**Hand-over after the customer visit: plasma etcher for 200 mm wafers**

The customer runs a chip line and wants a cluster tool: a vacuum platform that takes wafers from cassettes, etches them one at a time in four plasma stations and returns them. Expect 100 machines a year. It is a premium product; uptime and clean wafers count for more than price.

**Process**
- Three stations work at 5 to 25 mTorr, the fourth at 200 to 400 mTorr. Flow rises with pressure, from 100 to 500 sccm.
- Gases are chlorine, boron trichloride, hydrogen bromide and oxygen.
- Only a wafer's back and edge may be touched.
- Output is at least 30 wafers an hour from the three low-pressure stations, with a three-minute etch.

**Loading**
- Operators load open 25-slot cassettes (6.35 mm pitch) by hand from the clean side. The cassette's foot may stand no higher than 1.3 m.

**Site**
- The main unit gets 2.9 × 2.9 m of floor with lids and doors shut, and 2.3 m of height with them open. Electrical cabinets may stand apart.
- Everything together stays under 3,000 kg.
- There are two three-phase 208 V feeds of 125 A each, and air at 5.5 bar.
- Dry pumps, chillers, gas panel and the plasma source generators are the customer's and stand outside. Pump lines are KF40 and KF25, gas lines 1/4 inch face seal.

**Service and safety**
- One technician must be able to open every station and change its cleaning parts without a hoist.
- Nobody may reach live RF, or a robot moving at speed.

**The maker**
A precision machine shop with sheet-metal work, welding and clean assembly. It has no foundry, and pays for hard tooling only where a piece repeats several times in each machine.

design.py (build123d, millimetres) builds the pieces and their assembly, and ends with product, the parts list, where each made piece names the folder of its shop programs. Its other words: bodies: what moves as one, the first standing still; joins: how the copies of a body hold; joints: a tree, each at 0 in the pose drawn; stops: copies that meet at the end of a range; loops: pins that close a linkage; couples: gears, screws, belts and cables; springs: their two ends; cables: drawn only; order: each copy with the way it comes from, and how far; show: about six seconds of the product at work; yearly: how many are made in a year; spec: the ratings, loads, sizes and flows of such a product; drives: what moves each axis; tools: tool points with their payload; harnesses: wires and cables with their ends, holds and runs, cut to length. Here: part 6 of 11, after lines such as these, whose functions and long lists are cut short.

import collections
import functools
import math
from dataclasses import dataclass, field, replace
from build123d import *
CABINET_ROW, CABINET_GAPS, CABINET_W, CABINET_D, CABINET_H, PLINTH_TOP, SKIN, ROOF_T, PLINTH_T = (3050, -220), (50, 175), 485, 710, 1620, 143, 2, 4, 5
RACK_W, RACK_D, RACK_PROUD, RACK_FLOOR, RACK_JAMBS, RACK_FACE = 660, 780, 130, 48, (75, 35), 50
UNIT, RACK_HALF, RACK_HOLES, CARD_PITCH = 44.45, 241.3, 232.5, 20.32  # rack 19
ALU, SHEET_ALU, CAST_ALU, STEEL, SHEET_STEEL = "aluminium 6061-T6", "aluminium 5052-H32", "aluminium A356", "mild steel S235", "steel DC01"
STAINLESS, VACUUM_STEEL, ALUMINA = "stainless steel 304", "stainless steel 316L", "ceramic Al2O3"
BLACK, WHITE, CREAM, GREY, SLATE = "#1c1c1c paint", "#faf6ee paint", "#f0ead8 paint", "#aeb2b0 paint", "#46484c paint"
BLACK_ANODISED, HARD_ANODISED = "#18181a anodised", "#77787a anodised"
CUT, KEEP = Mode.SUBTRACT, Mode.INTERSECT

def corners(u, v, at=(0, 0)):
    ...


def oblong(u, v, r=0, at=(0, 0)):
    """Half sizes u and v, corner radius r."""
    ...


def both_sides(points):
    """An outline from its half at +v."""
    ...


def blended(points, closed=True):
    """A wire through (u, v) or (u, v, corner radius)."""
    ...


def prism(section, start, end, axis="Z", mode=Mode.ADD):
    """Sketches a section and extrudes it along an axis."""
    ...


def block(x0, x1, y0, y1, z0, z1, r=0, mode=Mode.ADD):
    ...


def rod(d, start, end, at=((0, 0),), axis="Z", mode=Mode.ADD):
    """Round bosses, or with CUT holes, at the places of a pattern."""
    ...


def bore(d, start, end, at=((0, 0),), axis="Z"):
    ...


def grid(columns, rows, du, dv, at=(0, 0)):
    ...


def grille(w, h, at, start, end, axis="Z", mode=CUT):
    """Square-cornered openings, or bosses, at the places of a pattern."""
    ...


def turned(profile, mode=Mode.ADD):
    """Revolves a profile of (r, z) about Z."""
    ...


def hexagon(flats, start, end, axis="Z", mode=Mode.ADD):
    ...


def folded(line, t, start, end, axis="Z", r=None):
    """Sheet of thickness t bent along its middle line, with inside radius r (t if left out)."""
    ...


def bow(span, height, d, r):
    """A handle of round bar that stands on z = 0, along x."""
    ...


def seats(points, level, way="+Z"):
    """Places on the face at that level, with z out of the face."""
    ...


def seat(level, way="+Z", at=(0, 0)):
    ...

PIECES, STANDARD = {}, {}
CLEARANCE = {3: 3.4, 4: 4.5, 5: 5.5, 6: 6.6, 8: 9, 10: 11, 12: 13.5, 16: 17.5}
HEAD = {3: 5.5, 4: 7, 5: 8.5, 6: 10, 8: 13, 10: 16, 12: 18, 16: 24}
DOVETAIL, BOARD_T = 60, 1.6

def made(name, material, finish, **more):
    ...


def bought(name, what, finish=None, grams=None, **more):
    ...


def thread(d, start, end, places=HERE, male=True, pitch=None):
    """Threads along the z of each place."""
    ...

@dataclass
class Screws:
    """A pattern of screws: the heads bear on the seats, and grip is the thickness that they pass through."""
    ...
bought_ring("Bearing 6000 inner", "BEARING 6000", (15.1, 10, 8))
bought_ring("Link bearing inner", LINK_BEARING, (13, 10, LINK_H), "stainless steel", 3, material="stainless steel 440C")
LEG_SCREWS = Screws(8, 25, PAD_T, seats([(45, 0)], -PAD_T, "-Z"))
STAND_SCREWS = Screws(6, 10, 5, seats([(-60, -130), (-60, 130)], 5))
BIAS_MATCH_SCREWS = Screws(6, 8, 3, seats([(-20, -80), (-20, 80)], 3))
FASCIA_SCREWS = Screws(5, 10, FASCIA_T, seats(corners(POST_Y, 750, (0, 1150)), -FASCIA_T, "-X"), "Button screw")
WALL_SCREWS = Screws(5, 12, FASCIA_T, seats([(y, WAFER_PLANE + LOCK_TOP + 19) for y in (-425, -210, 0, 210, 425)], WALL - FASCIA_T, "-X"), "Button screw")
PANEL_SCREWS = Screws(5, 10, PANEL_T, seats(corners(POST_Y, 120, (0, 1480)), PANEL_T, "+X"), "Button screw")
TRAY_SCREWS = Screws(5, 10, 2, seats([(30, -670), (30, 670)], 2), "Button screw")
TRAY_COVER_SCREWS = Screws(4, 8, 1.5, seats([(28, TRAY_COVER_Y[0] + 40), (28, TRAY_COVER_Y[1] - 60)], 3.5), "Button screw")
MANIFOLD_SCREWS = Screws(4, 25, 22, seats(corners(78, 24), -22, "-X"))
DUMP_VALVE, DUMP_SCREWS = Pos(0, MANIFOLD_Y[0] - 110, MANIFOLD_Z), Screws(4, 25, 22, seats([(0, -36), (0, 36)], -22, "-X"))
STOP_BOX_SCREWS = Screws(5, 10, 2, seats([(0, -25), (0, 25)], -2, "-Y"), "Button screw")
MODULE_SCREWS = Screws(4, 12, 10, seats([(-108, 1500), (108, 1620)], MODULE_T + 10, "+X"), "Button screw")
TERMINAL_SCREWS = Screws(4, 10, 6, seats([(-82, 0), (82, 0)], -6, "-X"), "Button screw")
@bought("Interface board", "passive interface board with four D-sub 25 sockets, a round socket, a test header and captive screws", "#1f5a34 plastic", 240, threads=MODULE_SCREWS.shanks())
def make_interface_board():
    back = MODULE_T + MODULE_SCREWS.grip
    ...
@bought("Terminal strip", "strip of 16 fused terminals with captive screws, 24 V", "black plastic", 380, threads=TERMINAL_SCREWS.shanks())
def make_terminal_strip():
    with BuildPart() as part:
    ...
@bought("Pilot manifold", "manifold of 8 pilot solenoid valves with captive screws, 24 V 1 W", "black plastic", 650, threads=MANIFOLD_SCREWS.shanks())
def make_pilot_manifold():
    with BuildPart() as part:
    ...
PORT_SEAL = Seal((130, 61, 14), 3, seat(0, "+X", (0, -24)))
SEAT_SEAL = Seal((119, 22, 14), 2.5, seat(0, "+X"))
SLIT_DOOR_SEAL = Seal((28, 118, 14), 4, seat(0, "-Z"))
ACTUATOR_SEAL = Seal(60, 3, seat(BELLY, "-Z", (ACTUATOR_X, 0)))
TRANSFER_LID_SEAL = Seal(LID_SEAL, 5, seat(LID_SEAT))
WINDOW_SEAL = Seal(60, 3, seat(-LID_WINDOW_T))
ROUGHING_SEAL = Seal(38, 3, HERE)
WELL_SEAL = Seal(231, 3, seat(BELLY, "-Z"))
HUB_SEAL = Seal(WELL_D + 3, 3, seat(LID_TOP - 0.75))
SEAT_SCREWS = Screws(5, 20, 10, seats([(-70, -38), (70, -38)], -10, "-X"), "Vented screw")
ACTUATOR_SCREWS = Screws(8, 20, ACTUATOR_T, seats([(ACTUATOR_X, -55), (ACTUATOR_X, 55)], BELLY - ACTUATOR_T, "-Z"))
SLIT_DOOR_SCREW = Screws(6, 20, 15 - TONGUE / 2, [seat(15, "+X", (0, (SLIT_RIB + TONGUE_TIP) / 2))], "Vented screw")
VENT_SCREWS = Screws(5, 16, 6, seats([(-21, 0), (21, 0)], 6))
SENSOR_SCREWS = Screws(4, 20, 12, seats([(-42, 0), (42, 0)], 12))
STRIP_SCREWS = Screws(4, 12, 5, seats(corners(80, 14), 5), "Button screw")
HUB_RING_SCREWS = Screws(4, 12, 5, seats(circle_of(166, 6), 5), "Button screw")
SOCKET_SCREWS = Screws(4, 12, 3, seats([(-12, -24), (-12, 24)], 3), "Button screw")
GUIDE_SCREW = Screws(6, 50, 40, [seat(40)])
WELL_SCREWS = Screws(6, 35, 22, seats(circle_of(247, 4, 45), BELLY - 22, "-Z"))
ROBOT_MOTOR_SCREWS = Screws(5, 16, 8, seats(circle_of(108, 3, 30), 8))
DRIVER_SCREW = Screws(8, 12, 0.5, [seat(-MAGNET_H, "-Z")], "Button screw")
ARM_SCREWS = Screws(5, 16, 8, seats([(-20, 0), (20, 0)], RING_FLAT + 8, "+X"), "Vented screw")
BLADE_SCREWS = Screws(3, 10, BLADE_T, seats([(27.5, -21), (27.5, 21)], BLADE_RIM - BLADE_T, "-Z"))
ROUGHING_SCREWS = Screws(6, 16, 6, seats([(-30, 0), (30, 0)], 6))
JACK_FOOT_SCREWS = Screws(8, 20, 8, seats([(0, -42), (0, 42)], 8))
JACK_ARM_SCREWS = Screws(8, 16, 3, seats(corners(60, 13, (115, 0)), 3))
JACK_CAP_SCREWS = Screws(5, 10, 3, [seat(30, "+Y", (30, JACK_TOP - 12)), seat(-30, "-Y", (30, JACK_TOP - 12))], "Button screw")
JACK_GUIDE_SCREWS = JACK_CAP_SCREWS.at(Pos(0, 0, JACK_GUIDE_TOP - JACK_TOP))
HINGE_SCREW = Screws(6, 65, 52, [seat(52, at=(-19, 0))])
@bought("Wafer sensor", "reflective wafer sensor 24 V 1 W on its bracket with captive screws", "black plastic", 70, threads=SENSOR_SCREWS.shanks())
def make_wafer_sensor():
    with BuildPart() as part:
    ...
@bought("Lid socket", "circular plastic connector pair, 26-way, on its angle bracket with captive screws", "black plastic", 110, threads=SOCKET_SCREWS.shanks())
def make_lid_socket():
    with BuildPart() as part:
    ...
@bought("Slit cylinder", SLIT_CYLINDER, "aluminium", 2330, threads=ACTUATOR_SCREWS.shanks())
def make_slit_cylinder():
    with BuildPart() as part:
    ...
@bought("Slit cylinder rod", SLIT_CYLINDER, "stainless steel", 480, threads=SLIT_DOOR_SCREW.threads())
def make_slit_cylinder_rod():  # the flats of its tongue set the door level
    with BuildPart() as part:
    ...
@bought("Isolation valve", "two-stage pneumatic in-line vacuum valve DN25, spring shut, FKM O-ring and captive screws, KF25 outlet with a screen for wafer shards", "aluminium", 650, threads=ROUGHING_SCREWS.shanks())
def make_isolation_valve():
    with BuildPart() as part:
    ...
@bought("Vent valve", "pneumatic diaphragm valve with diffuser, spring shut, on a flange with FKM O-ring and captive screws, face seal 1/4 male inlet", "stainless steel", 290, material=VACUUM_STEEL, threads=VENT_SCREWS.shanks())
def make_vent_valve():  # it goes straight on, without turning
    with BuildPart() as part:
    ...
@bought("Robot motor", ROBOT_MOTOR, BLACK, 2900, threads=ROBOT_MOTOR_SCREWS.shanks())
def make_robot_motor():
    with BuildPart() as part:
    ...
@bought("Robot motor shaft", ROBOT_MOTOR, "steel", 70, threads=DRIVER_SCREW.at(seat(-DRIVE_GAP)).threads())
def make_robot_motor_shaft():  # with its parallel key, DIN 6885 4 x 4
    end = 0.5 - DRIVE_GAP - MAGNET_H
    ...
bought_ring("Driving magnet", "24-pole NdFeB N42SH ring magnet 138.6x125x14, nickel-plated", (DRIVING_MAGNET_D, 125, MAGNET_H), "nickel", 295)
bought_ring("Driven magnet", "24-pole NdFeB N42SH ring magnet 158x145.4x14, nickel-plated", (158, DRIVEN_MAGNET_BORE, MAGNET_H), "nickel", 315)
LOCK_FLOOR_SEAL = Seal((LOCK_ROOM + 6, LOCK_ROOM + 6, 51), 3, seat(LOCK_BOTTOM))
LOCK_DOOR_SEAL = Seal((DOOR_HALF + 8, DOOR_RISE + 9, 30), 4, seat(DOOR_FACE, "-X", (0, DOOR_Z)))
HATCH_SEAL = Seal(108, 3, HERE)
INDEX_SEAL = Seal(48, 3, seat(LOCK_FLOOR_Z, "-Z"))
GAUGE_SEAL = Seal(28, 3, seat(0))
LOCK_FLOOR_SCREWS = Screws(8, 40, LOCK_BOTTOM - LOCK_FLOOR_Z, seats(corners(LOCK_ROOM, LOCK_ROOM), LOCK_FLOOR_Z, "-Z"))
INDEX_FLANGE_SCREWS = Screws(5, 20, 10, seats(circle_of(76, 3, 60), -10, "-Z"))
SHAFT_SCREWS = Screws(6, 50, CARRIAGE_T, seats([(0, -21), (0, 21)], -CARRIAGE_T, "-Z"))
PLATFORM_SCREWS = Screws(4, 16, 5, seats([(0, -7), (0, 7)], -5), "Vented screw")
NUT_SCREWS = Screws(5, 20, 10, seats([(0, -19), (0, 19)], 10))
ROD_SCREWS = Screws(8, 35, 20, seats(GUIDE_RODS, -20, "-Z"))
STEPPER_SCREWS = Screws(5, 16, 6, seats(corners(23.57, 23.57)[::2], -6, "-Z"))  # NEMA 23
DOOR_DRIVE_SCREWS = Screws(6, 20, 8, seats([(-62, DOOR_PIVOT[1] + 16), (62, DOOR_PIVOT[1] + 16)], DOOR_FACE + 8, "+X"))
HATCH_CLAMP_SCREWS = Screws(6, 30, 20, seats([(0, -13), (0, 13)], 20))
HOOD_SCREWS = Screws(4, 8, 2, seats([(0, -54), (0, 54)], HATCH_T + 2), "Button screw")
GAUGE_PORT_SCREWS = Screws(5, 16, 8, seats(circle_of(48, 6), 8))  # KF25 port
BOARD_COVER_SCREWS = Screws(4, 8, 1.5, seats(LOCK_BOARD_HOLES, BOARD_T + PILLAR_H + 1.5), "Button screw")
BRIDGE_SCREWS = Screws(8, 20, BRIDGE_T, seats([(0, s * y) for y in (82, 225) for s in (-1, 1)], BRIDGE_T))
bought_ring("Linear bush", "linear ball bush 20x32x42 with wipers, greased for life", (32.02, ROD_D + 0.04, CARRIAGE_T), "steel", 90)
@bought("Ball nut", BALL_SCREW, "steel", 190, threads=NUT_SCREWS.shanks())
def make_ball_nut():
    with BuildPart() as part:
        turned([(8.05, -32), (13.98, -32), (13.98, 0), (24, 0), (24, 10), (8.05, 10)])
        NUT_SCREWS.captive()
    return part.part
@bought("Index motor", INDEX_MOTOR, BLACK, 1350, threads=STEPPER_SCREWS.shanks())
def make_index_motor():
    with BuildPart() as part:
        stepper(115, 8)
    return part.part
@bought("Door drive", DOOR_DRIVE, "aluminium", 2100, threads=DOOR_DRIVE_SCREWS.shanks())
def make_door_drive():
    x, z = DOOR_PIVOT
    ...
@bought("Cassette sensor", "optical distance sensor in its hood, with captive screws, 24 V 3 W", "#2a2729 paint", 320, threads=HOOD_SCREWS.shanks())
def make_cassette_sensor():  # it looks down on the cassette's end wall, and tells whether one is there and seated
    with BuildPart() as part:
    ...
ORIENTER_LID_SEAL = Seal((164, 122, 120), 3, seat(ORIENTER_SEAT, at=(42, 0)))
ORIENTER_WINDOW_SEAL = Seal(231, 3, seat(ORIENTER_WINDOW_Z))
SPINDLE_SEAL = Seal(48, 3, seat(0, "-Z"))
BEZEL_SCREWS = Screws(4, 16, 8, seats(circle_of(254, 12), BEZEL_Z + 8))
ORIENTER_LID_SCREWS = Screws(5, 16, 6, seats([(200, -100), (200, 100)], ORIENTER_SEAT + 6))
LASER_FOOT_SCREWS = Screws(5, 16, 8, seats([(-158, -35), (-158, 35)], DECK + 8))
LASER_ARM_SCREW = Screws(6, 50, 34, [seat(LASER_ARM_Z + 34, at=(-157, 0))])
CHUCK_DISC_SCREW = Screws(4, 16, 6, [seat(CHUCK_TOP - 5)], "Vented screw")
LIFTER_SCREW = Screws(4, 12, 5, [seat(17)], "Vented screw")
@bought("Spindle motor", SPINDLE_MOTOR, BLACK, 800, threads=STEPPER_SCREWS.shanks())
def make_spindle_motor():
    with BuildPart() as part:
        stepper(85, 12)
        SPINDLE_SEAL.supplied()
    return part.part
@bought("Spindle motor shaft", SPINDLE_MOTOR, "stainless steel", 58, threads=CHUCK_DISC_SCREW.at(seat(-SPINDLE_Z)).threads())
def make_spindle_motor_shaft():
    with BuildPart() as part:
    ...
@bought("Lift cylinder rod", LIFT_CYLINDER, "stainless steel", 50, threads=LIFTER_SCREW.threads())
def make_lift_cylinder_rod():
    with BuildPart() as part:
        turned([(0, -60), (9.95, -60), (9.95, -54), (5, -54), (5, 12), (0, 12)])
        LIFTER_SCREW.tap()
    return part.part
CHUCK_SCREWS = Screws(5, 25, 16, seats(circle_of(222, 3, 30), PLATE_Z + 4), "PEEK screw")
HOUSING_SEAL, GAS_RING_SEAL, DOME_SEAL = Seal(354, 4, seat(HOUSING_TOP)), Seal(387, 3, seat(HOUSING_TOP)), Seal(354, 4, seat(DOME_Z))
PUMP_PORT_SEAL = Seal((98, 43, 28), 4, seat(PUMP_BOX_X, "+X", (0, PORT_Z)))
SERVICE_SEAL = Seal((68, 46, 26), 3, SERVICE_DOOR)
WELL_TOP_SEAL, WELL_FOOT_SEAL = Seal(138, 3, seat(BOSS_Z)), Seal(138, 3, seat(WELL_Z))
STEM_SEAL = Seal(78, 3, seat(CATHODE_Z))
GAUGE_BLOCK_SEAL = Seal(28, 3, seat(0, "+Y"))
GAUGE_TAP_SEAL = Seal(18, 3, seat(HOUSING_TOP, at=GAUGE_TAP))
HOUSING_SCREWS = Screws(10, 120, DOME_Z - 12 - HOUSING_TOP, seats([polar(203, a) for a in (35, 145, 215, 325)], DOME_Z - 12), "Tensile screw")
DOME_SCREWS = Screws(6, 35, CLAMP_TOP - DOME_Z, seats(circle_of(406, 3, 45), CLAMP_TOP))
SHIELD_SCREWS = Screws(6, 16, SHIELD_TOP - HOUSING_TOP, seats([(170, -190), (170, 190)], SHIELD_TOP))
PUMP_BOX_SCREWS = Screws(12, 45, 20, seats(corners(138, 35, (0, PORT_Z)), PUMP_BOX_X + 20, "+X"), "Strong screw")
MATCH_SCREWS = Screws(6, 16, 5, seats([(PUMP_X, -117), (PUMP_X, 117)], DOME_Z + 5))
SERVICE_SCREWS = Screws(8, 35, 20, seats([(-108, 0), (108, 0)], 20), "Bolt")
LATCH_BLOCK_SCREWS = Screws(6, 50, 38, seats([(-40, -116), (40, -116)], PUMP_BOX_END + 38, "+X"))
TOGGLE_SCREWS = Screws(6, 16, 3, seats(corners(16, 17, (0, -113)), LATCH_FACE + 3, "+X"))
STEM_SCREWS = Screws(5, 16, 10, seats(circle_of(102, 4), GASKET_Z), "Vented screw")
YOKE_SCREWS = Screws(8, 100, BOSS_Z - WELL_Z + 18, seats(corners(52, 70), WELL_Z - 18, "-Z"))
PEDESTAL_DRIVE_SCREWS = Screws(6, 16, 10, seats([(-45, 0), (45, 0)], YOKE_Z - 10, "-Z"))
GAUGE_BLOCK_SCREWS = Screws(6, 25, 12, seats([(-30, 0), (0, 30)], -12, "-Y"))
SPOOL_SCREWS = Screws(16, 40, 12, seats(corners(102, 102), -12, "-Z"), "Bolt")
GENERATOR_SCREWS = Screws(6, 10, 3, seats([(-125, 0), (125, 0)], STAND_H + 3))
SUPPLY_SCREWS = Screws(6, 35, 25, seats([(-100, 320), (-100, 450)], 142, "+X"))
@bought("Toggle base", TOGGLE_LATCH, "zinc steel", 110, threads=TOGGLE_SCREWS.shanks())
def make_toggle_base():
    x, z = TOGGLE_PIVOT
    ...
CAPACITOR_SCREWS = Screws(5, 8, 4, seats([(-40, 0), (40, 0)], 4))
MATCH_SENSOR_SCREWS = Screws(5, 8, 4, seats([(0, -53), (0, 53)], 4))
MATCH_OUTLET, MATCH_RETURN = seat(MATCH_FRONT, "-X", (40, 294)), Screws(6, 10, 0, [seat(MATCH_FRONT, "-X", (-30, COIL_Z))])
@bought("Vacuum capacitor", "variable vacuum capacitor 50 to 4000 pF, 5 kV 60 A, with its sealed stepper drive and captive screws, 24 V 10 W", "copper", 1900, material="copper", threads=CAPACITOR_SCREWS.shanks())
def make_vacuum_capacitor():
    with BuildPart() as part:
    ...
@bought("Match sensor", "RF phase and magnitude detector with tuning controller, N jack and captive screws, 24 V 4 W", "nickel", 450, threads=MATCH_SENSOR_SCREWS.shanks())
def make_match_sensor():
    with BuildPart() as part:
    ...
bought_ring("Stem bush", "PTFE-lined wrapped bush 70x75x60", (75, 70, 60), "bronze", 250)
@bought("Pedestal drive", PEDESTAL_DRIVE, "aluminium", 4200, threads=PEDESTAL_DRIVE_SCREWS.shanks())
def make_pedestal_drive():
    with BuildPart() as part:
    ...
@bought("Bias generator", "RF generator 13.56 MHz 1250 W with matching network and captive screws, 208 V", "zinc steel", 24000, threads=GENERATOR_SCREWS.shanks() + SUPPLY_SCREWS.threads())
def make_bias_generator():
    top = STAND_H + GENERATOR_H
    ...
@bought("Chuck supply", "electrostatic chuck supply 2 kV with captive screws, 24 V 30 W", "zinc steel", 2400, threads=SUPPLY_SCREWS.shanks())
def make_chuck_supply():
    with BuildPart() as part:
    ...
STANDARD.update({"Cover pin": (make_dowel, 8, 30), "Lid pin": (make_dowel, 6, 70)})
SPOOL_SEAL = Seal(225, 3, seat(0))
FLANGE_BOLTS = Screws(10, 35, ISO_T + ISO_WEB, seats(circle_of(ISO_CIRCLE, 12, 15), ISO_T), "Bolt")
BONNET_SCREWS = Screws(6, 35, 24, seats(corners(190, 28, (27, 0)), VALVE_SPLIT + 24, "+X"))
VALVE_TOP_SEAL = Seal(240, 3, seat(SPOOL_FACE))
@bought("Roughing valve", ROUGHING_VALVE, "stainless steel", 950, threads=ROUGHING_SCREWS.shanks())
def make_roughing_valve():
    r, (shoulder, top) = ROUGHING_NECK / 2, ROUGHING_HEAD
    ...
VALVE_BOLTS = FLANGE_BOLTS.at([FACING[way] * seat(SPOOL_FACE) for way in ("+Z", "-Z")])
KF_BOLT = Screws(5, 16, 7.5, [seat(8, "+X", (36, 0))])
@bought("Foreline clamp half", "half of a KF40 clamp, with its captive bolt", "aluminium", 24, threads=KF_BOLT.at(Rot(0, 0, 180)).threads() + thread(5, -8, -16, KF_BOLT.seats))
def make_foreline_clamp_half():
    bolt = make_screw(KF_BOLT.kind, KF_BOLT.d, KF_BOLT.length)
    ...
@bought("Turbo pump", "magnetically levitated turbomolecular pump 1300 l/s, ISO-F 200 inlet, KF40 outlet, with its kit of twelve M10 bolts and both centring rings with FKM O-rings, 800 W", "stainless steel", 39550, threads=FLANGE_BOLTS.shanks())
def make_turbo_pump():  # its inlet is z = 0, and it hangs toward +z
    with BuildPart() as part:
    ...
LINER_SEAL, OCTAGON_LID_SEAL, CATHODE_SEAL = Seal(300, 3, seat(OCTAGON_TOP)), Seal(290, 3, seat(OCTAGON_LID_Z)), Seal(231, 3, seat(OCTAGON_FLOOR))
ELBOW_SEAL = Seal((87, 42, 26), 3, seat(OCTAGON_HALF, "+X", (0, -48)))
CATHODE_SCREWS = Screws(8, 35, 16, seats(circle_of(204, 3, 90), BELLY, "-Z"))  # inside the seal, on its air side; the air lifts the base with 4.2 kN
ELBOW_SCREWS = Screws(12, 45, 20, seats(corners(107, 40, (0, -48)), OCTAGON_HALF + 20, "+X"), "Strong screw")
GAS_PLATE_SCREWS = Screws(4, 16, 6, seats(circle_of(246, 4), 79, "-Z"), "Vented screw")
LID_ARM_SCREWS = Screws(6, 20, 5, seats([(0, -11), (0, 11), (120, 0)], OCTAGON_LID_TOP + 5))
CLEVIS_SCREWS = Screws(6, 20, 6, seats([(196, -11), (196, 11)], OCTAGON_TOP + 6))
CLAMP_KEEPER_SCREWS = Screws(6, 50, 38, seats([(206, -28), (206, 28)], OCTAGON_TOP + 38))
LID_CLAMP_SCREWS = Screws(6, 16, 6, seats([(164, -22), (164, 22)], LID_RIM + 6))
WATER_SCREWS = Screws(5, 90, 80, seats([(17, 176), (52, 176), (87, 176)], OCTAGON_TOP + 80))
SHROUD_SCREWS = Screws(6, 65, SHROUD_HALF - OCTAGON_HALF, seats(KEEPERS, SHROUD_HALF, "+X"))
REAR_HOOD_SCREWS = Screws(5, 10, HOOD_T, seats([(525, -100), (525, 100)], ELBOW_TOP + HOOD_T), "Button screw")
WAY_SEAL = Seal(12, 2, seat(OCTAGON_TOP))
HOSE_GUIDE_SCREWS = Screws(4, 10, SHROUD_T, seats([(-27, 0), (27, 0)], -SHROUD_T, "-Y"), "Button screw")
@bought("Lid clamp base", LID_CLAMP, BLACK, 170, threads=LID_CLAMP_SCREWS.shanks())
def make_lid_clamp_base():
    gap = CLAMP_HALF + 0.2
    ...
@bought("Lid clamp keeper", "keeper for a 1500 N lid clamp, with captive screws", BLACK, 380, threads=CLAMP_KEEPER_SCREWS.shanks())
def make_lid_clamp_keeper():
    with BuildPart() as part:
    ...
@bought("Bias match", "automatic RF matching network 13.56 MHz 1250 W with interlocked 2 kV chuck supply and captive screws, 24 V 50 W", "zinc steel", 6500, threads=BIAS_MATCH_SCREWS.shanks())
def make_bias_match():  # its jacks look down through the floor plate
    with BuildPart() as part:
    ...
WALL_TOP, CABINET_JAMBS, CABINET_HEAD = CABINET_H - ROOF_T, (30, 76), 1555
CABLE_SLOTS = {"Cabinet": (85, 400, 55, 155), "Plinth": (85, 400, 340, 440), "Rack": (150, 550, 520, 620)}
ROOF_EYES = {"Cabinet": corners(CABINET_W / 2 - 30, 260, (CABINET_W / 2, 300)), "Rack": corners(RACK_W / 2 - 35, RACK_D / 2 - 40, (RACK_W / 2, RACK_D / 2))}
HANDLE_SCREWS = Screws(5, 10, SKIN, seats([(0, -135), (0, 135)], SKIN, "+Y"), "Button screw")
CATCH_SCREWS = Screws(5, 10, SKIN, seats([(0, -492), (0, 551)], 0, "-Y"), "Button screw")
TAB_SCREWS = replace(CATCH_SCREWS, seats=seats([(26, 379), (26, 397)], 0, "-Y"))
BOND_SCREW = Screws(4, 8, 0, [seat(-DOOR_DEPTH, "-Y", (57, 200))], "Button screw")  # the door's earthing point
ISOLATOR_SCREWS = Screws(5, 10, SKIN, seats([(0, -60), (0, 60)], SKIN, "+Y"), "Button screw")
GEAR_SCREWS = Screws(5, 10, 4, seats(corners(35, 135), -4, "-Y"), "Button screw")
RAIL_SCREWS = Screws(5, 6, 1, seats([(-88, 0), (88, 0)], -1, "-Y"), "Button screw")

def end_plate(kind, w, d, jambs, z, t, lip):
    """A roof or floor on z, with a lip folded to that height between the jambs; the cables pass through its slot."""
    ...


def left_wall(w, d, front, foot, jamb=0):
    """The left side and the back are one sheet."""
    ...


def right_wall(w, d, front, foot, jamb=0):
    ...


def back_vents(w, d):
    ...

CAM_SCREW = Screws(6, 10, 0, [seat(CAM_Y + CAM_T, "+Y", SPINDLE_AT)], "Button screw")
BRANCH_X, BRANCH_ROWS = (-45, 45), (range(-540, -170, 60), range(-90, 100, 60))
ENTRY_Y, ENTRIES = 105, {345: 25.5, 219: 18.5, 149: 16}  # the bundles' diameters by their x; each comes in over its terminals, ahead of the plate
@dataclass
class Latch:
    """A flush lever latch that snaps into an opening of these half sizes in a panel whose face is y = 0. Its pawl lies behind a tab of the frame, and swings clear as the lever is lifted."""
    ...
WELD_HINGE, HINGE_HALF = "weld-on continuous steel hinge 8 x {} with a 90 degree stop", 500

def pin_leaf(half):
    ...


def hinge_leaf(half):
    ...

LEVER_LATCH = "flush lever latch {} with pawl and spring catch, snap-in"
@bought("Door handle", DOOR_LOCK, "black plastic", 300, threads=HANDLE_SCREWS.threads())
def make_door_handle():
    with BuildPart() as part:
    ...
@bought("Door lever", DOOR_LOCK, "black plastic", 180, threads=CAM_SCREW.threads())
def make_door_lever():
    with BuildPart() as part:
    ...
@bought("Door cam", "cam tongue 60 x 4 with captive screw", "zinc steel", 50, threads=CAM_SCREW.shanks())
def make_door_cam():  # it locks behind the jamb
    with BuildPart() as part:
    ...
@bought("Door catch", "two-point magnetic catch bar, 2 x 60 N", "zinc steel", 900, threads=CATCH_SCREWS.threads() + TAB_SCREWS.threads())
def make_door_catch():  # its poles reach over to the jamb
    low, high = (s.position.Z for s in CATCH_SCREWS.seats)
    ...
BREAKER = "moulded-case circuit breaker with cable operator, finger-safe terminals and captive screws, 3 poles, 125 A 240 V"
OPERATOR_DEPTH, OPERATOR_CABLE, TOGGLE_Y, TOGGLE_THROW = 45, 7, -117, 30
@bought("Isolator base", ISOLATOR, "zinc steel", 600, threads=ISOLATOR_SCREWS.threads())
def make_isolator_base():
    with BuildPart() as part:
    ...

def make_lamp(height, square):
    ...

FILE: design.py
for lamp, what, colour, height in (("Green lamp", "illuminated push button 22 mm, snap-in, 24 V", "#18b858", 18), ("Amber lamp", "pilot lamp 22 mm, snap-in, 24 V", "#f09018", 18),
                                   ("Red button", "push button 22 mm, snap-in, 24 V", "#c81e28", 14), ("Hole plug", "blanking plug 22 mm, snap-in", "#181818", 5)):
    bought(lamp, what, f"{colour} plastic", 30, material="PA6")
    STANDARD[lamp] = (make_lamp, height, lamp != "Hole plug")


@made("Stop guard", SHEET_ALU, "#f0cc14 paint")
def make_stop_guard():
    with BuildPart() as part:
        folded([(68, 0.75), (-32, 0.75), (-32, 30)], 1.5, -25, 25, "X")
        bore(31, 0, 1.5)
        prism(oblong(25, 55, 6, (0, 13)), -1, 31, mode=KEEP)
        prism(oblong(25, 20, 6, (0, 10)), -40, 70, "Y", KEEP)
    return part.part


@bought("Cable entry", "snap-in cable entry plate IP54 with three strain-relief collars", "black rubber", 520, material="rubber EPDM")
def make_cable_entry():
    x0, x1, y0, y1 = CABLE_SLOTS["Cabinet"]
    with BuildPart() as part:
        for lap, z0, z1 in ((8, CABINET_H, CABINET_H + 4), (-0.1, WALL_TOP, CABINET_H), (0.7, WALL_TOP - 3, WALL_TOP)):
            block(x0 - lap, x1 + lap, y0 - lap, y1 + lap, z0, z1, 30 + lap)
        for x, d in ENTRIES.items():
            rod(d + 16, CABINET_H, CABINET_H + 20, [(x, ENTRY_Y)])
            bore(d, WALL_TOP - 3, CABINET_H + 20, [(x, ENTRY_Y)])
    return part.part


@functools.cache
def make_nut(d, height):
    with BuildPart() as part:
        hexagon(HEAD[d], 0, height)
        bore(d, 0, height)
    return part.part


bought("Eye nut", "ISO4032 M10")
STANDARD["Eye nut"] = (make_nut, 10, 8.4)


@bought("Eye bolt", "lifting eye bolt M10 DIN 580", "zinc steel", 110, threads=thread(10, 0, -17))
def make_eye_bolt():
    with BuildPart() as part:
        turned([(0, -17), (5, -17), (5, 0), (12.5, 0), (10, 9), (0, 9)])
        rod(48, -5, 5, [(0, 29)], "Y")
        bore(28, -5, 5, [(0, 29)], "Y")
    return part.part


@bought("Earth stud", "earthing weld stud M8 with its nut", "stainless steel", 25, material=STAINLESS)
def make_earth_stud():
    with BuildPart() as part:
        turned([(0, 0), (10, 0), (10, 10), (4, 10), (4, 28), (0, 28)])
        hexagon(13, 13, 19.5)
    return part.part


def switchgear(half, depth):
    block(-half, half, -4, 0, -145, 145)
    block(-half, half, -depth, -4, -125, 125, 3)
    GEAR_SCREWS.captive()


def pole_screws(depth):
    """The wells through which a key reaches the three poles' clamps."""
    bore(16, -depth, -75, grid(3, 2, 35, 210), "Y")


@bought("Main breaker", BREAKER, "black plastic", 4500, threads=GEAR_SCREWS.shanks())
def make_main_breaker():
    with BuildPart() as part:
        switchgear(53, 103)
        pole_screws(103)
        prism(oblong(30, 45, 4), -109, -103, "Y")
        block(-20, 20, TOGGLE_Y - 10, -109, -TOGGLE_THROW - 12, 31)
        block(-14.1, 14.1, TOGGLE_Y - 7.1, TOGGLE_Y + 7.1, -TOGGLE_THROW, 25, mode=CUT)
        block(-10, 10, TOGGLE_Y - 10, TOGGLE_Y, -TOGGLE_THROW, 25, mode=CUT)
        bore(OPERATOR_CABLE + 0.5, -TOGGLE_THROW - 12, 0, [(0, TOGGLE_Y)])
    return part.part


@bought("Breaker slide", BREAKER, "zinc steel", 80)
def make_breaker_slide():  # the operator's fork on the breaker's toggle
    with BuildPart() as part:
        block(-14, 14, TOGGLE_Y - 7, TOGGLE_Y + 7, 0, 25)
    return part.part


@bought("Main contactor", "contactor with captive screws, 3 poles, 265 A, coil 24 V", "grey plastic", 6500, threads=GEAR_SCREWS.shanks())
def make_main_contactor():
    with BuildPart() as part:
        switchgear(70, 120)
        pole_screws(120)
        grille(26, 3, grid(3, 14, 35, 10), -120, -112, "Y")  # the arc chutes' vents
    return part.part


@bought("Branch breakers", "panelboard interior with captive screws, neutral and earth bars and 22 three-pole breakers, 15 to 50 A, 240 V", "black plastic", 22000, threads=GEAR_SCREWS.shanks())
def make_branch_breakers():
    ways = [(x, z) for x in BRANCH_X for row in BRANCH_ROWS for z in row]
    with BuildPart() as part:
        switchgear(100, 140)
        block(-100, 100, -140, 0, -580, -145, 3)
        grille(76, 54, ways, -160, -140, "Y", Mode.ADD)
        grille(10, 44, ways, -174, -160, "Y", Mode.ADD)
    return part.part


@bought("Terminal rail", "DIN rail 35 x 7.5 x 200 with captive screws", "zinc steel", 70, material=SHEET_STEEL, threads=RAIL_SCREWS.shanks())
def make_terminal_rail():
    with BuildPart() as part:
        folded([(-7, -17.5), (-7, -13), (-0.5, -13), (-0.5, 13), (-7, 13), (-7, 17.5)], 1, -100, 100, "X", 0.5)
        RAIL_SCREWS.captive()
    return part.part


def rail_clips(width):
    """They snap over the rail's edges."""
    for s in (-1, 1):
        prism([(-7.5, s * 17.6), (-6.45, s * 17.6), (-6.45, s * 17), (-3, s * 17.8), (-3, s * 19.2), (-7.5, s * 19.2)], 4 - width / 2, width / 2 - 4, "X")


def rail_unit(width, height, depth):
    """A case on the rail, with a row of terminals above and below."""
    block(-width / 2, width / 2, -7.5 - depth, -7.5, -height / 2, height / 2, 2)
    rail_clips(width)
    bore(4, -7.5 - depth, -depth, grid(4, 2, 9, height - 14), "Y")


@bought("Fuse terminals", "block of four snap-on fused terminals, 2 A 240 V", "grey plastic", 80, material="PA6")
def make_fuse_terminals():
    with BuildPart() as part:
        prism(both_sides([(-7.5, 32), (-40, 32), (-56, 16)]), -16, 16, "X")
        grille(0.4, 64, grid(3, 1, 8, 0), -56, -30, "Y")
        rail_clips(32)
    return part.part


@bought("Control supply", "DIN rail power supply 208 V to 24 V 120 W", "grey plastic", 600, material="PC-ABS V0")
def make_control_supply():
    with BuildPart() as part:
        rail_unit(60, 120, 110)
    return part.part


@bought("Safety relay", "two-channel safety relay with start, stop, lamp and through terminals, for DIN rail, 24 V 4 W", "yellow plastic", 350, material="PA6")
def make_safety_relay():
    with BuildPart() as part:
        rail_unit(45, 100, 115)
    return part.part


# ---------------------------------------------------------------- control rack
# Each unit: the height of its lower edge, and its height in rack units.
RACK_BASE, RACK_SILL, RACK_HEAD = 109, 98, 1578
RACK_MIDDLE, RACK_STOP, SUPPLY_PROUD = (RACK_W + RACK_JAMBS[0] - RACK_JAMBS[1]) / 2, (RACK_JAMBS[0] / 2, 990), 165
RACK_UNITS = {piece: (RACK_BASE + row * UNIT, units) for piece, row, units in (("Card cage", 21, 6), ("Split cage", 27, 6), ("Driver bay", 12, 9), ("Status panel", 9, 3), ("Power panel", 0, 4), ("Rack supply", 4, 3))}
CAGES = ("Card cage-1", "Split cage-1")
RACK_BACK, RACK_BACK_HALF, RACK_BACK_LAP = (RACK_W / 2, 835), (305, 755), 25
RACK_BACK_SCREWS = Screws(4, 8, SKIN, seats(corners(RACK_BACK_HALF[0] - RACK_BACK_LAP / 2, 480, RACK_BACK), RACK_D + SKIN, "+Y"), "Button screw")


def rack_screws(units):
    heights = (UNIT - 6.35, (units - 1) * UNIT + 6.35)
    return Screws(6, 12, 3, seats([(s * RACK_HOLES, z) for s in (-1, 1) for z in heights[units < 6 :]], -3, "-Y"), "Button screw")


def rack_threads(piece):
    return rack_screws(RACK_UNITS[piece][1]).shanks()


def rack_front(units, depth):
    block(-RACK_HALF, RACK_HALF, -3, 0, 0, units * UNIT - 0.8)
    block(-220, 220, 0, depth, 1, units * UNIT - 2)
    rack_screws(units).captive()


@made("Rack floor", STEEL, SLATE)
def make_rack_floor():
    with BuildPart() as part:
        end_plate("Rack", RACK_W, RACK_D, RACK_JAMBS, RACK_FLOOR - PLINTH_T, PLINTH_T, RACK_SILL)
        bore(CLEARANCE[16], RACK_FLOOR - PLINTH_T, RACK_FLOOR, RACK_FEET)
    return part.part


RACK_FEET = corners(RACK_W / 2 - 20, RACK_D / 2 - 36, (RACK_W / 2, RACK_D / 2))


@made("Rack roof", STEEL, SLATE)
def make_rack_roof():
    with BuildPart() as part:
        end_plate("Rack", RACK_W, RACK_D, RACK_JAMBS, WALL_TOP, ROOF_T, RACK_HEAD)
        bore(CLEARANCE[10], WALL_TOP, CABINET_H, ROOF_EYES["Rack"][1::2])
    return part.part


@made("Rack left side", SHEET_STEEL, SLATE)
def make_rack_left_side():
    with BuildPart() as part:
        left_wall(RACK_W, RACK_D, RACK_JAMBS[0], RACK_FLOOR, 25)
        prism(oblong(*(half - RACK_BACK_LAP for half in RACK_BACK_HALF), 20, RACK_BACK), RACK_D - SKIN, RACK_D, "Y", CUT)
        RACK_BACK_SCREWS.tap()
        bore(22.3, 0, SKIN, [RACK_STOP], "Y")
    return part.part


@made("Rack back", SHEET_STEEL, SLATE)
def make_rack_back():  # it comes off to reach the plugs of all units
    with BuildPart() as part:
        prism(oblong(*RACK_BACK_HALF, 6, RACK_BACK), RACK_D, RACK_D + SKIN, "Y")
        back_vents(RACK_W, RACK_D + SKIN)
        RACK_BACK_SCREWS.clear()
    return part.part


@made("Rack right side", SHEET_STEEL, SLATE)
def make_rack_right_side():
    with BuildPart() as part:
        right_wall(RACK_W, RACK_D, RACK_JAMBS[1], RACK_FLOOR, 25)
    return part.part


@made("Rack frame", STEEL, BLACK)
def make_rack_frame():  # rack 19
    top = RACK_BASE + 33 * UNIT
    with BuildPart() as part:
        block(SKIN - RACK_MIDDLE, RACK_W - SKIN - RACK_MIDDLE, 0, 3, RACK_FLOOR, WALL_TOP)
        for low, high in ((RACK_BASE, RACK_BASE + 7 * UNIT), (RACK_BASE + 9 * UNIT, top)):
            prism(oblong(225, (high - low) / 2, 3, (0, (low + high) / 2 - 0.5)), 0, 3, "Y", CUT)
        bore(24, 0, 3, [(RACK_STOP[0] - RACK_MIDDLE, RACK_STOP[1])], "Y")
        for z, units in RACK_UNITS.values():
            rack_screws(units).at(seat(z)).tap()
    return part.part


# Plug-in units, IEC 60297-3. Each is drawn from its left edge, with the back of its front panel on y = 0. Sizes: height in rack units, width in slots.
CARD_SIZES = {
    **dict.fromkeys(("Processor card", "Video card", "Serial card", "Stepper card", "Motion card", "Analogue panel", "Digital panel", "Blank panel"), (6, 1)),
    **dict.fromkeys(("Interlock card", "Buffer card", "Leak card", "Lamp card", "Switch card", "Short blank"), (3, 1)), "Alarm card": (3, 1.5), "Disk drive": (3, 2), "Socket panel": (3, 2.5)}
CAGE_SLOTS, SPLIT_SLOT, CAGE_DEPTH = 21, 11.5, 168
CARD_ROWS = {  # first slot, height in rack units, and the units from left to right
    "Card cage": [(0, 0, ["Processor card", "Blank panel", "Video card", "Blank panel", "Serial card", *["Analogue panel"] * 6, *["Digital panel"] * 6, "Stepper card", "Blank panel", "Blank panel", "Motion card"])],
    "Split cage": [(0, 0, ["Socket panel", "Disk drive", *["Interlock card"] * 7]), (0, 3, ["Buffer card", "Alarm card", "Leak card", "Short blank", "Lamp card", "Switch card", *["Short blank"] * 5]),
                   (SPLIT_SLOT + 0.5, 0, ["Digital panel"] * 9)]}
CARD_FACE, CARD_MIDDLE, CARD_X, CARD_HALF = -2.5, CARD_PITCH / 2, 4.2, (80, 116.7)  # the boards are double Eurocards
CARD_SEAT, CARD_PEGS, CARD_PLUG_Y = seat(CARD_X, "+X", (CARD_HALF[0] + 0.2, 3 * UNIT)), [(-72, -109), (-72, 109)], 1.5 * UNIT
CHANNEL_LAMPS = [[z + 5 * k for k in range(4)] for z in (217, 191, 165, 88, 62, 36)]  # their heights by byte, two side by side


def slot_x(slot):
    return (slot - CAGE_SLOTS / 2) * CARD_PITCH


def cards_in(cage):
    for slot, row, pieces in CARD_ROWS[cage]:
        for piece in pieces:
            yield piece, Pos(slot_x(slot), -3, row * UNIT)
            slot += CARD_SIZES[piece][1]


def card_screws(piece):
    units, slots = CARD_SIZES[piece]
    return seats([(CARD_MIDDLE, 6), (slots * CARD_PITCH - CARD_MIDDLE, units * UNIT - 7)], 0, "-Y")


def cage_holes(cage):
    return [place * s for piece, place in cards_in(cage) for s in card_screws(piece)]


def cage(name, what):
    return bought(name, f"6U subrack with {what}, card guides and captive panel screws", BLACK_ANODISED, 5200, threads=thread(2.5, 0, -7, cage_holes(name), male=False) + rack_threads(name))


def subrack(name):
    """Each card runs in a pair of grooves, until its plugs are home in the backplane."""
    rack_front(6, 200)
    block(slot_x(0) - 0.6, slot_x(CAGE_SLOTS) + 1.6, -3, CAGE_DEPTH, 19, 6 * UNIT - 19, mode=CUT)
    grooves = {place.position.X + CARD_X + BOARD_T / 2 for _, place in cards_in(name)}
    grille(BOARD_T + 0.06, 2 * CARD_HALF[1] + 0.4, [(x, 3 * UNIT) for x in sorted(grooves)], -3, CAGE_DEPTH, "Y")


@cage("Card cage", "a 21-slot VME backplane")
def make_card_cage():
    with BuildPart() as part:
        subrack("Card cage")
        with Locations(*cage_holes("Card cage")):
            bore(2.5, -7, 0)
    return part.part


@cage("Split cage", "a 9-slot VME backplane, a divider and two 3U bays")
def make_split_cage():
    with BuildPart() as part:
        subrack("Split cage")
        block(slot_x(0) - 1, slot_x(SPLIT_SLOT), -3, 10, 3 * UNIT - 14, 3 * UNIT + 13)
        block(slot_x(SPLIT_SLOT), slot_x(SPLIT_SLOT + 0.5), CARD_FACE - 3, CAGE_DEPTH, 2, 6 * UNIT - 3)
        with Locations(*cage_holes("Split cage")):
            bore(2.5, -7, 0)
    return part.part


def card(piece, what, grams, finish="aluminium"):
    return bought(piece, f"{what}, with captive screws", finish, grams, threads=thread(2.5, 0, -5, card_screws(piece)))

def front_panel(piece, handles=True, board=True):
    """With its screws, its extractor handles (one on a 3U card) and its board."""
    units, slots = CARD_SIZES[piece]
    height = units * UNIT
    block(0.2, slots * CARD_PITCH - 0.2, CARD_FACE, 0, 2, height - 3)
    with Locations(*card_screws(piece)):
        turned([(0, -5), (1.25, -5), (1.25, 0), (2.5, 0), (2.5, 5, 1), (0, 5)])
    for z in (17, height - 19)[: handles * units // 3]:
        prism([(y, z + v) for y, v in both_sides([(CARD_FACE, 4), (-13, 3), (-15, 6), (-20, 6)])], 1, CARD_PITCH - 1, "X")
    if board:
        block(CARD_X, CARD_X + BOARD_T, 0, 160, 16.7, height - 16.7)


def lamp_holes(heights, aside=(0,), d=3):
    bore(d, CARD_FACE, -0.5, [(CARD_MIDDLE + x, z) for z in heights for x in aside], "Y")


def toggles(heights, x=CARD_MIDDLE):
    with Locations(*seats([(x, z) for z in heights], CARD_FACE, "-Y")):
        turned([(0, 0), (3, 0), (3, 3), (1, 3), (1.5, 10, 1), (0, 10)])


def board_holders():
    """The board snaps onto their split pegs."""
    with Locations(*[CARD_SEAT * Pos(*at) for at in CARD_PEGS]):
        block(-CARD_HALF[0] - 0.2 - CARD_PEGS[0][0], 4, -4, 4, 0.5 - CARD_X, 0)
        turned([(0, 0), (1.9, 0), (1.9, BOARD_T + 0.1), (2.4, BOARD_T + 0.1), (1.2, 6), (0, 6)])
        block(-0.6, 0.6, -3, 3, -2.5, 6, mode=CUT)


def eurocard():
    prism(oblong(*CARD_HALF, 1), 0, BOARD_T)
    bore(4, 0, BOARD_T, CARD_PEGS)
    bore(2.85, 0, BOARD_T, [(CARD_HALF[0] - 2.76, s * CARD_PLUG_Y + v * UNIT) for s in (-1, 1) for v in (-1, 1)])  # DIN 41612


@made("Digital board", "FR4", "green")
def make_digital_board():  # 24 outputs and 24 inputs at 24 V, each with its lamp
    with BuildPart() as part:
        eurocard()
    return part.part


@made("Analogue board", "FR4", "green")
def make_analogue_board():  # 8 set points and 8 readings, 0 to 10 V
    with BuildPart() as part:
        eurocard()
    return part.part


PANEL_KIT = "6U front panel kit with {} light pipes, extractor handles and snap-on board holders"
POWER_LAMP_Z, ANALOGUE_LAMP_Z, MONITOR_Z = 130, (200, 126, 120), 52
CARD_BOARDS = {"Digital panel": "Digital board", "Analogue panel": "Analogue board"}


@card("Digital panel", PANEL_KIT.format(50), 55)
def make_digital_panel():
    with BuildPart() as part:
        front_panel("Digital panel", board=False)
        board_holders()
        lamp_holes([POWER_LAMP_Z, *(z for byte in CHANNEL_LAMPS for z in byte)], (-3, 2), 3.5)
    return part.part


@card("Analogue panel", PANEL_KIT.format(3), 55)
def make_analogue_panel():
    with BuildPart() as part:
        front_panel("Analogue panel", board=False)
        board_holders()
        lamp_holes(ANALOGUE_LAMP_Z[:1], [-2], 5)
        lamp_holes(ANALOGUE_LAMP_Z[1:])
        prism(oblong(1.8, 13, 1.8, (CARD_MIDDLE - 2.5, MONITOR_Z)), CARD_FACE, 0, "Y", CUT)
    return part.part


@card("Processor card", "VME single-board computer with four serial ports, 5 V 25 W", 480)
def make_processor_card():
    with BuildPart() as part:
        front_panel("Processor card")
        grille(13, 14, [(CARD_MIDDLE, z) for z in range(172, 236, 18)], CARD_FACE, -0.5, "Y")
        lamp_holes(range(100, 135, 7), (-3, 3))
        toggles([150])
    return part.part


@card("Video card", "VME video card, 5 V 10 W", 330)
def make_video_card():
    with BuildPart() as part:
        front_panel("Video card")
        lamp_holes((207, 216, 225), [-2], 5)
        lamp_holes([125])
    return part.part


@card("Serial card", "VME serial interface card, 5 V 5 W", 320)
def make_serial_card():
    with BuildPart() as part:
        front_panel("Serial card")
        lamp_holes([36], (-3, 3))
    return part.part


@card("Stepper card", "VME stepper indexer card, 5 V 10 W", 340)
def make_stepper_card():
    with BuildPart() as part:
        front_panel("Stepper card")
    return part.part


@card("Motion card", "VME eight-axis motion controller, 5 V 10 W", 380)
def make_motion_card():
    with BuildPart() as part:
        front_panel("Motion card")
    return part.part


@card("Interlock card", "3U safety relay card with a lamp for each of 11 loops, 24 V 3 W", 190)
def make_interlock_card():
    with BuildPart() as part:
        front_panel("Interlock card")
        lamp_holes(range(34, 105, 7), [-3], 4)
    return part.part


@card("Buffer card", "3U signal isolator card, 24 V 2 W", 150)
def make_buffer_card():
    with BuildPart() as part:
        front_panel("Buffer card")
    return part.part


@card("Alarm card", "3U annunciator card with buzzer, 24 V 2 W", 180)
def make_alarm_card():
    with BuildPart() as part:
        front_panel("Alarm card")
        toggles((72, 102), 8)
        lamp_holes((47, 57), [-2], 4)
        lamp_holes((29, 34), (-4, 0, 4))
    return part.part


@card("Leak card", "3U water leak detector card, 24 V 2 W", 160)
def make_leak_card():
    with BuildPart() as part:
        front_panel("Leak card")
        lamp_holes((28, 33, 38), (-2.5, 2.5))
    return part.part


@card("Lamp card", "3U supply monitor card with 11 lamps, 24 V 2 W", 160)
def make_lamp_card():
    with BuildPart() as part:
        front_panel("Lamp card")
        lamp_holes((32, *range(42, 66, 5), *range(76, 100, 5)), [-3], 3.5)
    return part.part


@card("Switch card", "3U chamber select card with six switches, 24 V 1 W", 170)
def make_switch_card():
    with BuildPart() as part:
        front_panel("Switch card")
        toggles(range(40, 100, 10), 6)
    return part.part


@card("Disk drive", "3U VME module with a hard disk and a floppy disk drive, 5 V 12 W", 850)
def make_disk_drive():
    with BuildPart() as part:
        front_panel("Disk drive", handles=False, board=False)
        block(4, 34, -6, 150, 20, 100)
        grille(3.5, 68, [(12, 58), (26, 58)], -6, -3, "Y")
        bore(12, CARD_FACE, -0.5, [(20, 111)], "Y")
    return part.part


@card("Socket panel", "3U panel with a D-sub 37 socket for the teach pendant", 110)
def make_socket_panel():
    with BuildPart() as part:
        front_panel("Socket panel", handles=False, board=False)
        prism(oblong(5, 28, 2.5, (21, 66)), -8, 12, "Y")
        prism(oblong(4, 27, 2, (21, 66)), -8, -1, "Y", CUT)
        rod(5, -7, CARD_FACE, [(21, 34), (21, 98)], "Y")
    return part.part


@functools.cache
def make_blank(piece):
    with BuildPart() as part:
        front_panel(piece, handles=False, board=False)
    return part.part


for blank in ("Blank panel", "Short blank"):
    card(blank, f"{CARD_SIZES[blank][0]}U blanking panel, one slot wide", 6 * CARD_SIZES[blank][0])
    STANDARD[blank] = (make_blank, blank)

BAY_H, BAY_T, BAY_HALF, BAY_DEPTH, BAY_BUS_Y, BAY_OPENING = 9 * UNIT - 0.8, 3, 220, 380, 230, (-195, 203, 25, 345)
BAY_DOOR, BAY_DOOR_T, BAY_HINGE_HALF, BAY_LATCH_AT = (-211, 215, 8, 364), 1.5, 173, (187, 175)
BAY_HINGE, BAY_LATCH = (BAY_DOOR[0] - 4, -BAY_T - 5, 190), Latch(12.5, 36, BAY_DOOR_T, BAY_T)
MESH_AT, MESH_D, MESH_PITCH, MESH_COUNT = (-158, 44), 5, (7, 6), (40, 50)  # from its first hole; odd rows are staggered
DRIVER_PLACES = [Pos(-138 + 52 * k, 0, BAY_T) for k in range(4)]
DRIVER_FOOT_SCREWS = Screws(4, 8, 3, seats([(20, 60), (20, 200)], 3), "Button screw")
DRIVER_SUPPLY_SCREWS = Screws(5, 8, 3, seats([(-185, BAY_BUS_Y - 12), (185, BAY_BUS_Y - 12)], BAY_T + 3), "Button screw")


@made("Driver bay", STEEL, BLACK)
def make_driver_bay():  # rack 19; behind its front it is a tray
    middle, wall, notch = BAY_T / 2, BAY_HALF - BAY_T / 2, 2 * BAY_T + 0.5
    left, right, foot, head = BAY_OPENING
    with BuildPart() as part:
        prism(oblong(RACK_HALF, (BAY_H - notch) / 2, 2, (0, (BAY_H + notch) / 2)), -BAY_T, 0, "Y")
        folded([(-middle, 20), (-middle, middle), (BAY_DEPTH, middle)], BAY_T, notch - BAY_HALF, BAY_HALF - notch, "X")
        folded([(-wall, 80), (-wall, middle), (wall, middle), (wall, 80)], BAY_T, notch, BAY_DEPTH, "Y")
        prism([(left, foot, 6), (right, foot, 6), (right, head, 6), (left, head, 6)], -BAY_T, 0, "Y", CUT)
        BAY_LATCH.keeper(BAY_LATCH_AT, right, -BAY_T)
        rack_screws(9).clear()
        DRIVER_FOOT_SCREWS.at(DRIVER_PLACES).tap()
        DRIVER_SUPPLY_SCREWS.tap()
    return part.part


@made("Driver door", SHEET_STEEL, BLACK)
def make_driver_door():
    left, right, foot, head = BAY_DOOR
    holes = [(MESH_AT[0] + MESH_PITCH[0] * (i + j % 2 / 2), MESH_AT[1] + MESH_PITCH[1] * j) for i in range(MESH_COUNT[0]) for j in range(MESH_COUNT[1])]
    openings = [blended(oblong(BAY_LATCH.half_w, BAY_LATCH.half_h, at=BAY_LATCH_AT)), *[Wire.make_circle(MESH_D / 2, Plane(at)) for at in holes]]
    with BuildPart() as part:
        add(Solid.extrude(Face(blended([(left, foot), (right, foot), (right, head), (left, head)]), openings), (0, 0, BAY_DOOR_T)))
    return part.part


@bought("Bay pin leaf", WELD_HINGE.format(2 * BAY_HINGE_HALF), "zinc steel", 65, material=STEEL)
def make_bay_pin_leaf():
    with BuildPart() as part:
        pin_leaf(BAY_HINGE_HALF)
    return part.part


@bought("Bay hinge leaf", WELD_HINGE.format(2 * BAY_HINGE_HALF), "zinc steel", 85, material=STEEL)
def make_bay_hinge_leaf():
    with BuildPart() as part:
        hinge_leaf(BAY_HINGE_HALF)
    return part.part


@bought("Bay latch", LEVER_LATCH.format("31 x 80"), "chrome", 45)
def make_bay_latch():
    with BuildPart() as part:
        BAY_LATCH.housing()
    return part.part


@bought("Bay latch lever", LEVER_LATCH.format("31 x 80"), "chrome", 30)
def make_bay_latch_lever():
    with BuildPart() as part:
        BAY_LATCH.lever()
    return part.part


@bought("Stepper driver", "four-axis stepper drive on its heat sink, with safe torque off and captive screws; it plugs onto its supply, 48 V 200 W", "#3c4436 paint", 1400, threads=DRIVER_FOOT_SCREWS.shanks())
def make_stepper_driver():
    with BuildPart() as part:
        block(-8, 40, 25, BAY_BUS_Y, 0, 3)
        block(-8, -3, 25, BAY_BUS_Y, 0, 325)
        with Locations(*[(0, 0, z) for z in range(150, 320, 24)]):
            block(-3, 30, 90, BAY_BUS_Y - 10, 0, 3)
        block(-8, 8, 10, 40, 160, 315, 1)
        bore(5, 10, 16, grid(1, 14, 0, 10.5, (0, 237)), "Y")  # its terminals
        rod(46, 10, 110, [(19, 97)], "Y")  # its capacitor
        DRIVER_FOOT_SCREWS.captive()
    return part.part


@bought("Driver supply", "supply and backplane for four stepper drives, with captive screws, 208 V 900 W", "zinc steel", 7500, threads=DRIVER_SUPPLY_SCREWS.shanks())
def make_driver_supply():  # the motors' sockets are on its back
    with BuildPart() as part:
        block(-210, 210, BAY_BUS_Y, BAY_DEPTH, BAY_T, 390, 3)
        for screw in DRIVER_SUPPLY_SCREWS.seats:
            block(screw.position.X - 12, screw.position.X + 12, BAY_BUS_Y - 24, BAY_BUS_Y, BAY_T, BAY_T + 3)
        grille(120, 4, grid(3, 8, 130, 10, (0, 340)), BAY_BUS_Y, BAY_BUS_Y + 3, "Y")
        DRIVER_SUPPLY_SCREWS.captive()
    return part.part


@bought("Status panel", "3U serial and status distribution unit with three two-channel safety relays, 24 V 20 W, with captive panel screws", "#d0ccc0 paint", 3200, threads=rack_threads("Status panel"))
def make_status_panel():
    rows = [16 + CARD_PITCH * k for k in range(6)]
    with BuildPart() as part:
        rack_front(3, 250)
        grille(262, CARD_PITCH - 0.8, [(-68, z) for z in rows], -6, -3, "Y", Mode.ADD)
        grille(12, CARD_PITCH - 2, [(x, z) for x in (-180, 44) for z in rows], -24, -6, "Y", Mode.ADD)
        grille(3, 8, [(x + 5 * k, z) for x in (-165, -140, -115, -40, -15, 10) for k in range(4) for z in rows[3:]], -6, -4, "Y")
        grille(22, 3, [(16, z) for z in rows[:3]], -6, -4, "Y")
        block(66, 218, -5, -3, 4, 128)
        rod(9, -14, -5, [(150, 14), (150, 118)], "Y")
    return part.part

def drawer(units):
    """A supply whose front stands out of the rack, with two handles."""
    height = units * UNIT
    rack_front(units, 300)
    block(-218, 218, 3 - SUPPLY_PROUD, -3, 1, height - 2)
    block(-RACK_HALF + 20, RACK_HALF - 20, -SUPPLY_PROUD, 3 - SUPPLY_PROUD, 0, height - 0.8)
    with Locations(*[p * Rot(0, 0, 90) for p in seats([(-195, height / 2), (195, height / 2)], -SUPPLY_PROUD, "-Y")]):
        bow(height - 35, 38, 10, 12)


@bought("Rack supply", "3U DC power supply 208 V to 24 V, 15 V and 5 V, 1500 W, with captive panel screws", "#30363c paint", 11000, threads=rack_threads("Rack supply"))
def make_rack_supply():
    top = 3 * UNIT - 2
    with BuildPart() as part:
        drawer(3)
        grille(6, 24, grid(18, 3, 12, 30, (65, 66)), -SUPPLY_PROUD, 5 - SUPPLY_PROUD, "Y")
        grille(4, 6, grid(4, 8, 18, 11, (-105, 66)), -SUPPLY_PROUD, 2 - SUPPLY_PROUD, "Y")
        grille(8, 8, grid(28, 4, 11, 11, (45, -95)), top - 5, top)
    return part.part


@bought("Power panel", "4U DC power supply with fused outputs, 208 V to 24 V, 15 V and 5 V, 1500 W, with captive panel screws", BLACK, 13000, threads=rack_threads("Power panel"))
def make_power_panel():
    with BuildPart() as part:
        drawer(4)
        block(-160, 160, -12 - SUPPLY_PROUD, -SUPPLY_PROUD, 70, 125)
        grille(10, 40, grid(15, 1, 21, 0, (0, 98)), -26 - SUPPLY_PROUD, -12 - SUPPLY_PROUD, "Y", Mode.ADD)
    return part.part


# ---------------------------------------------------------------- where the copies go, in the order of assembly
PLACES, BODIES = {}, {"frame": []}
ORDER, JOINS, JOINTS, STOPS, LOOPS, COUPLES, SPRINGS, CABLES, DRIVES, TOOLS, HARNESSES = ([] for _ in range(11))
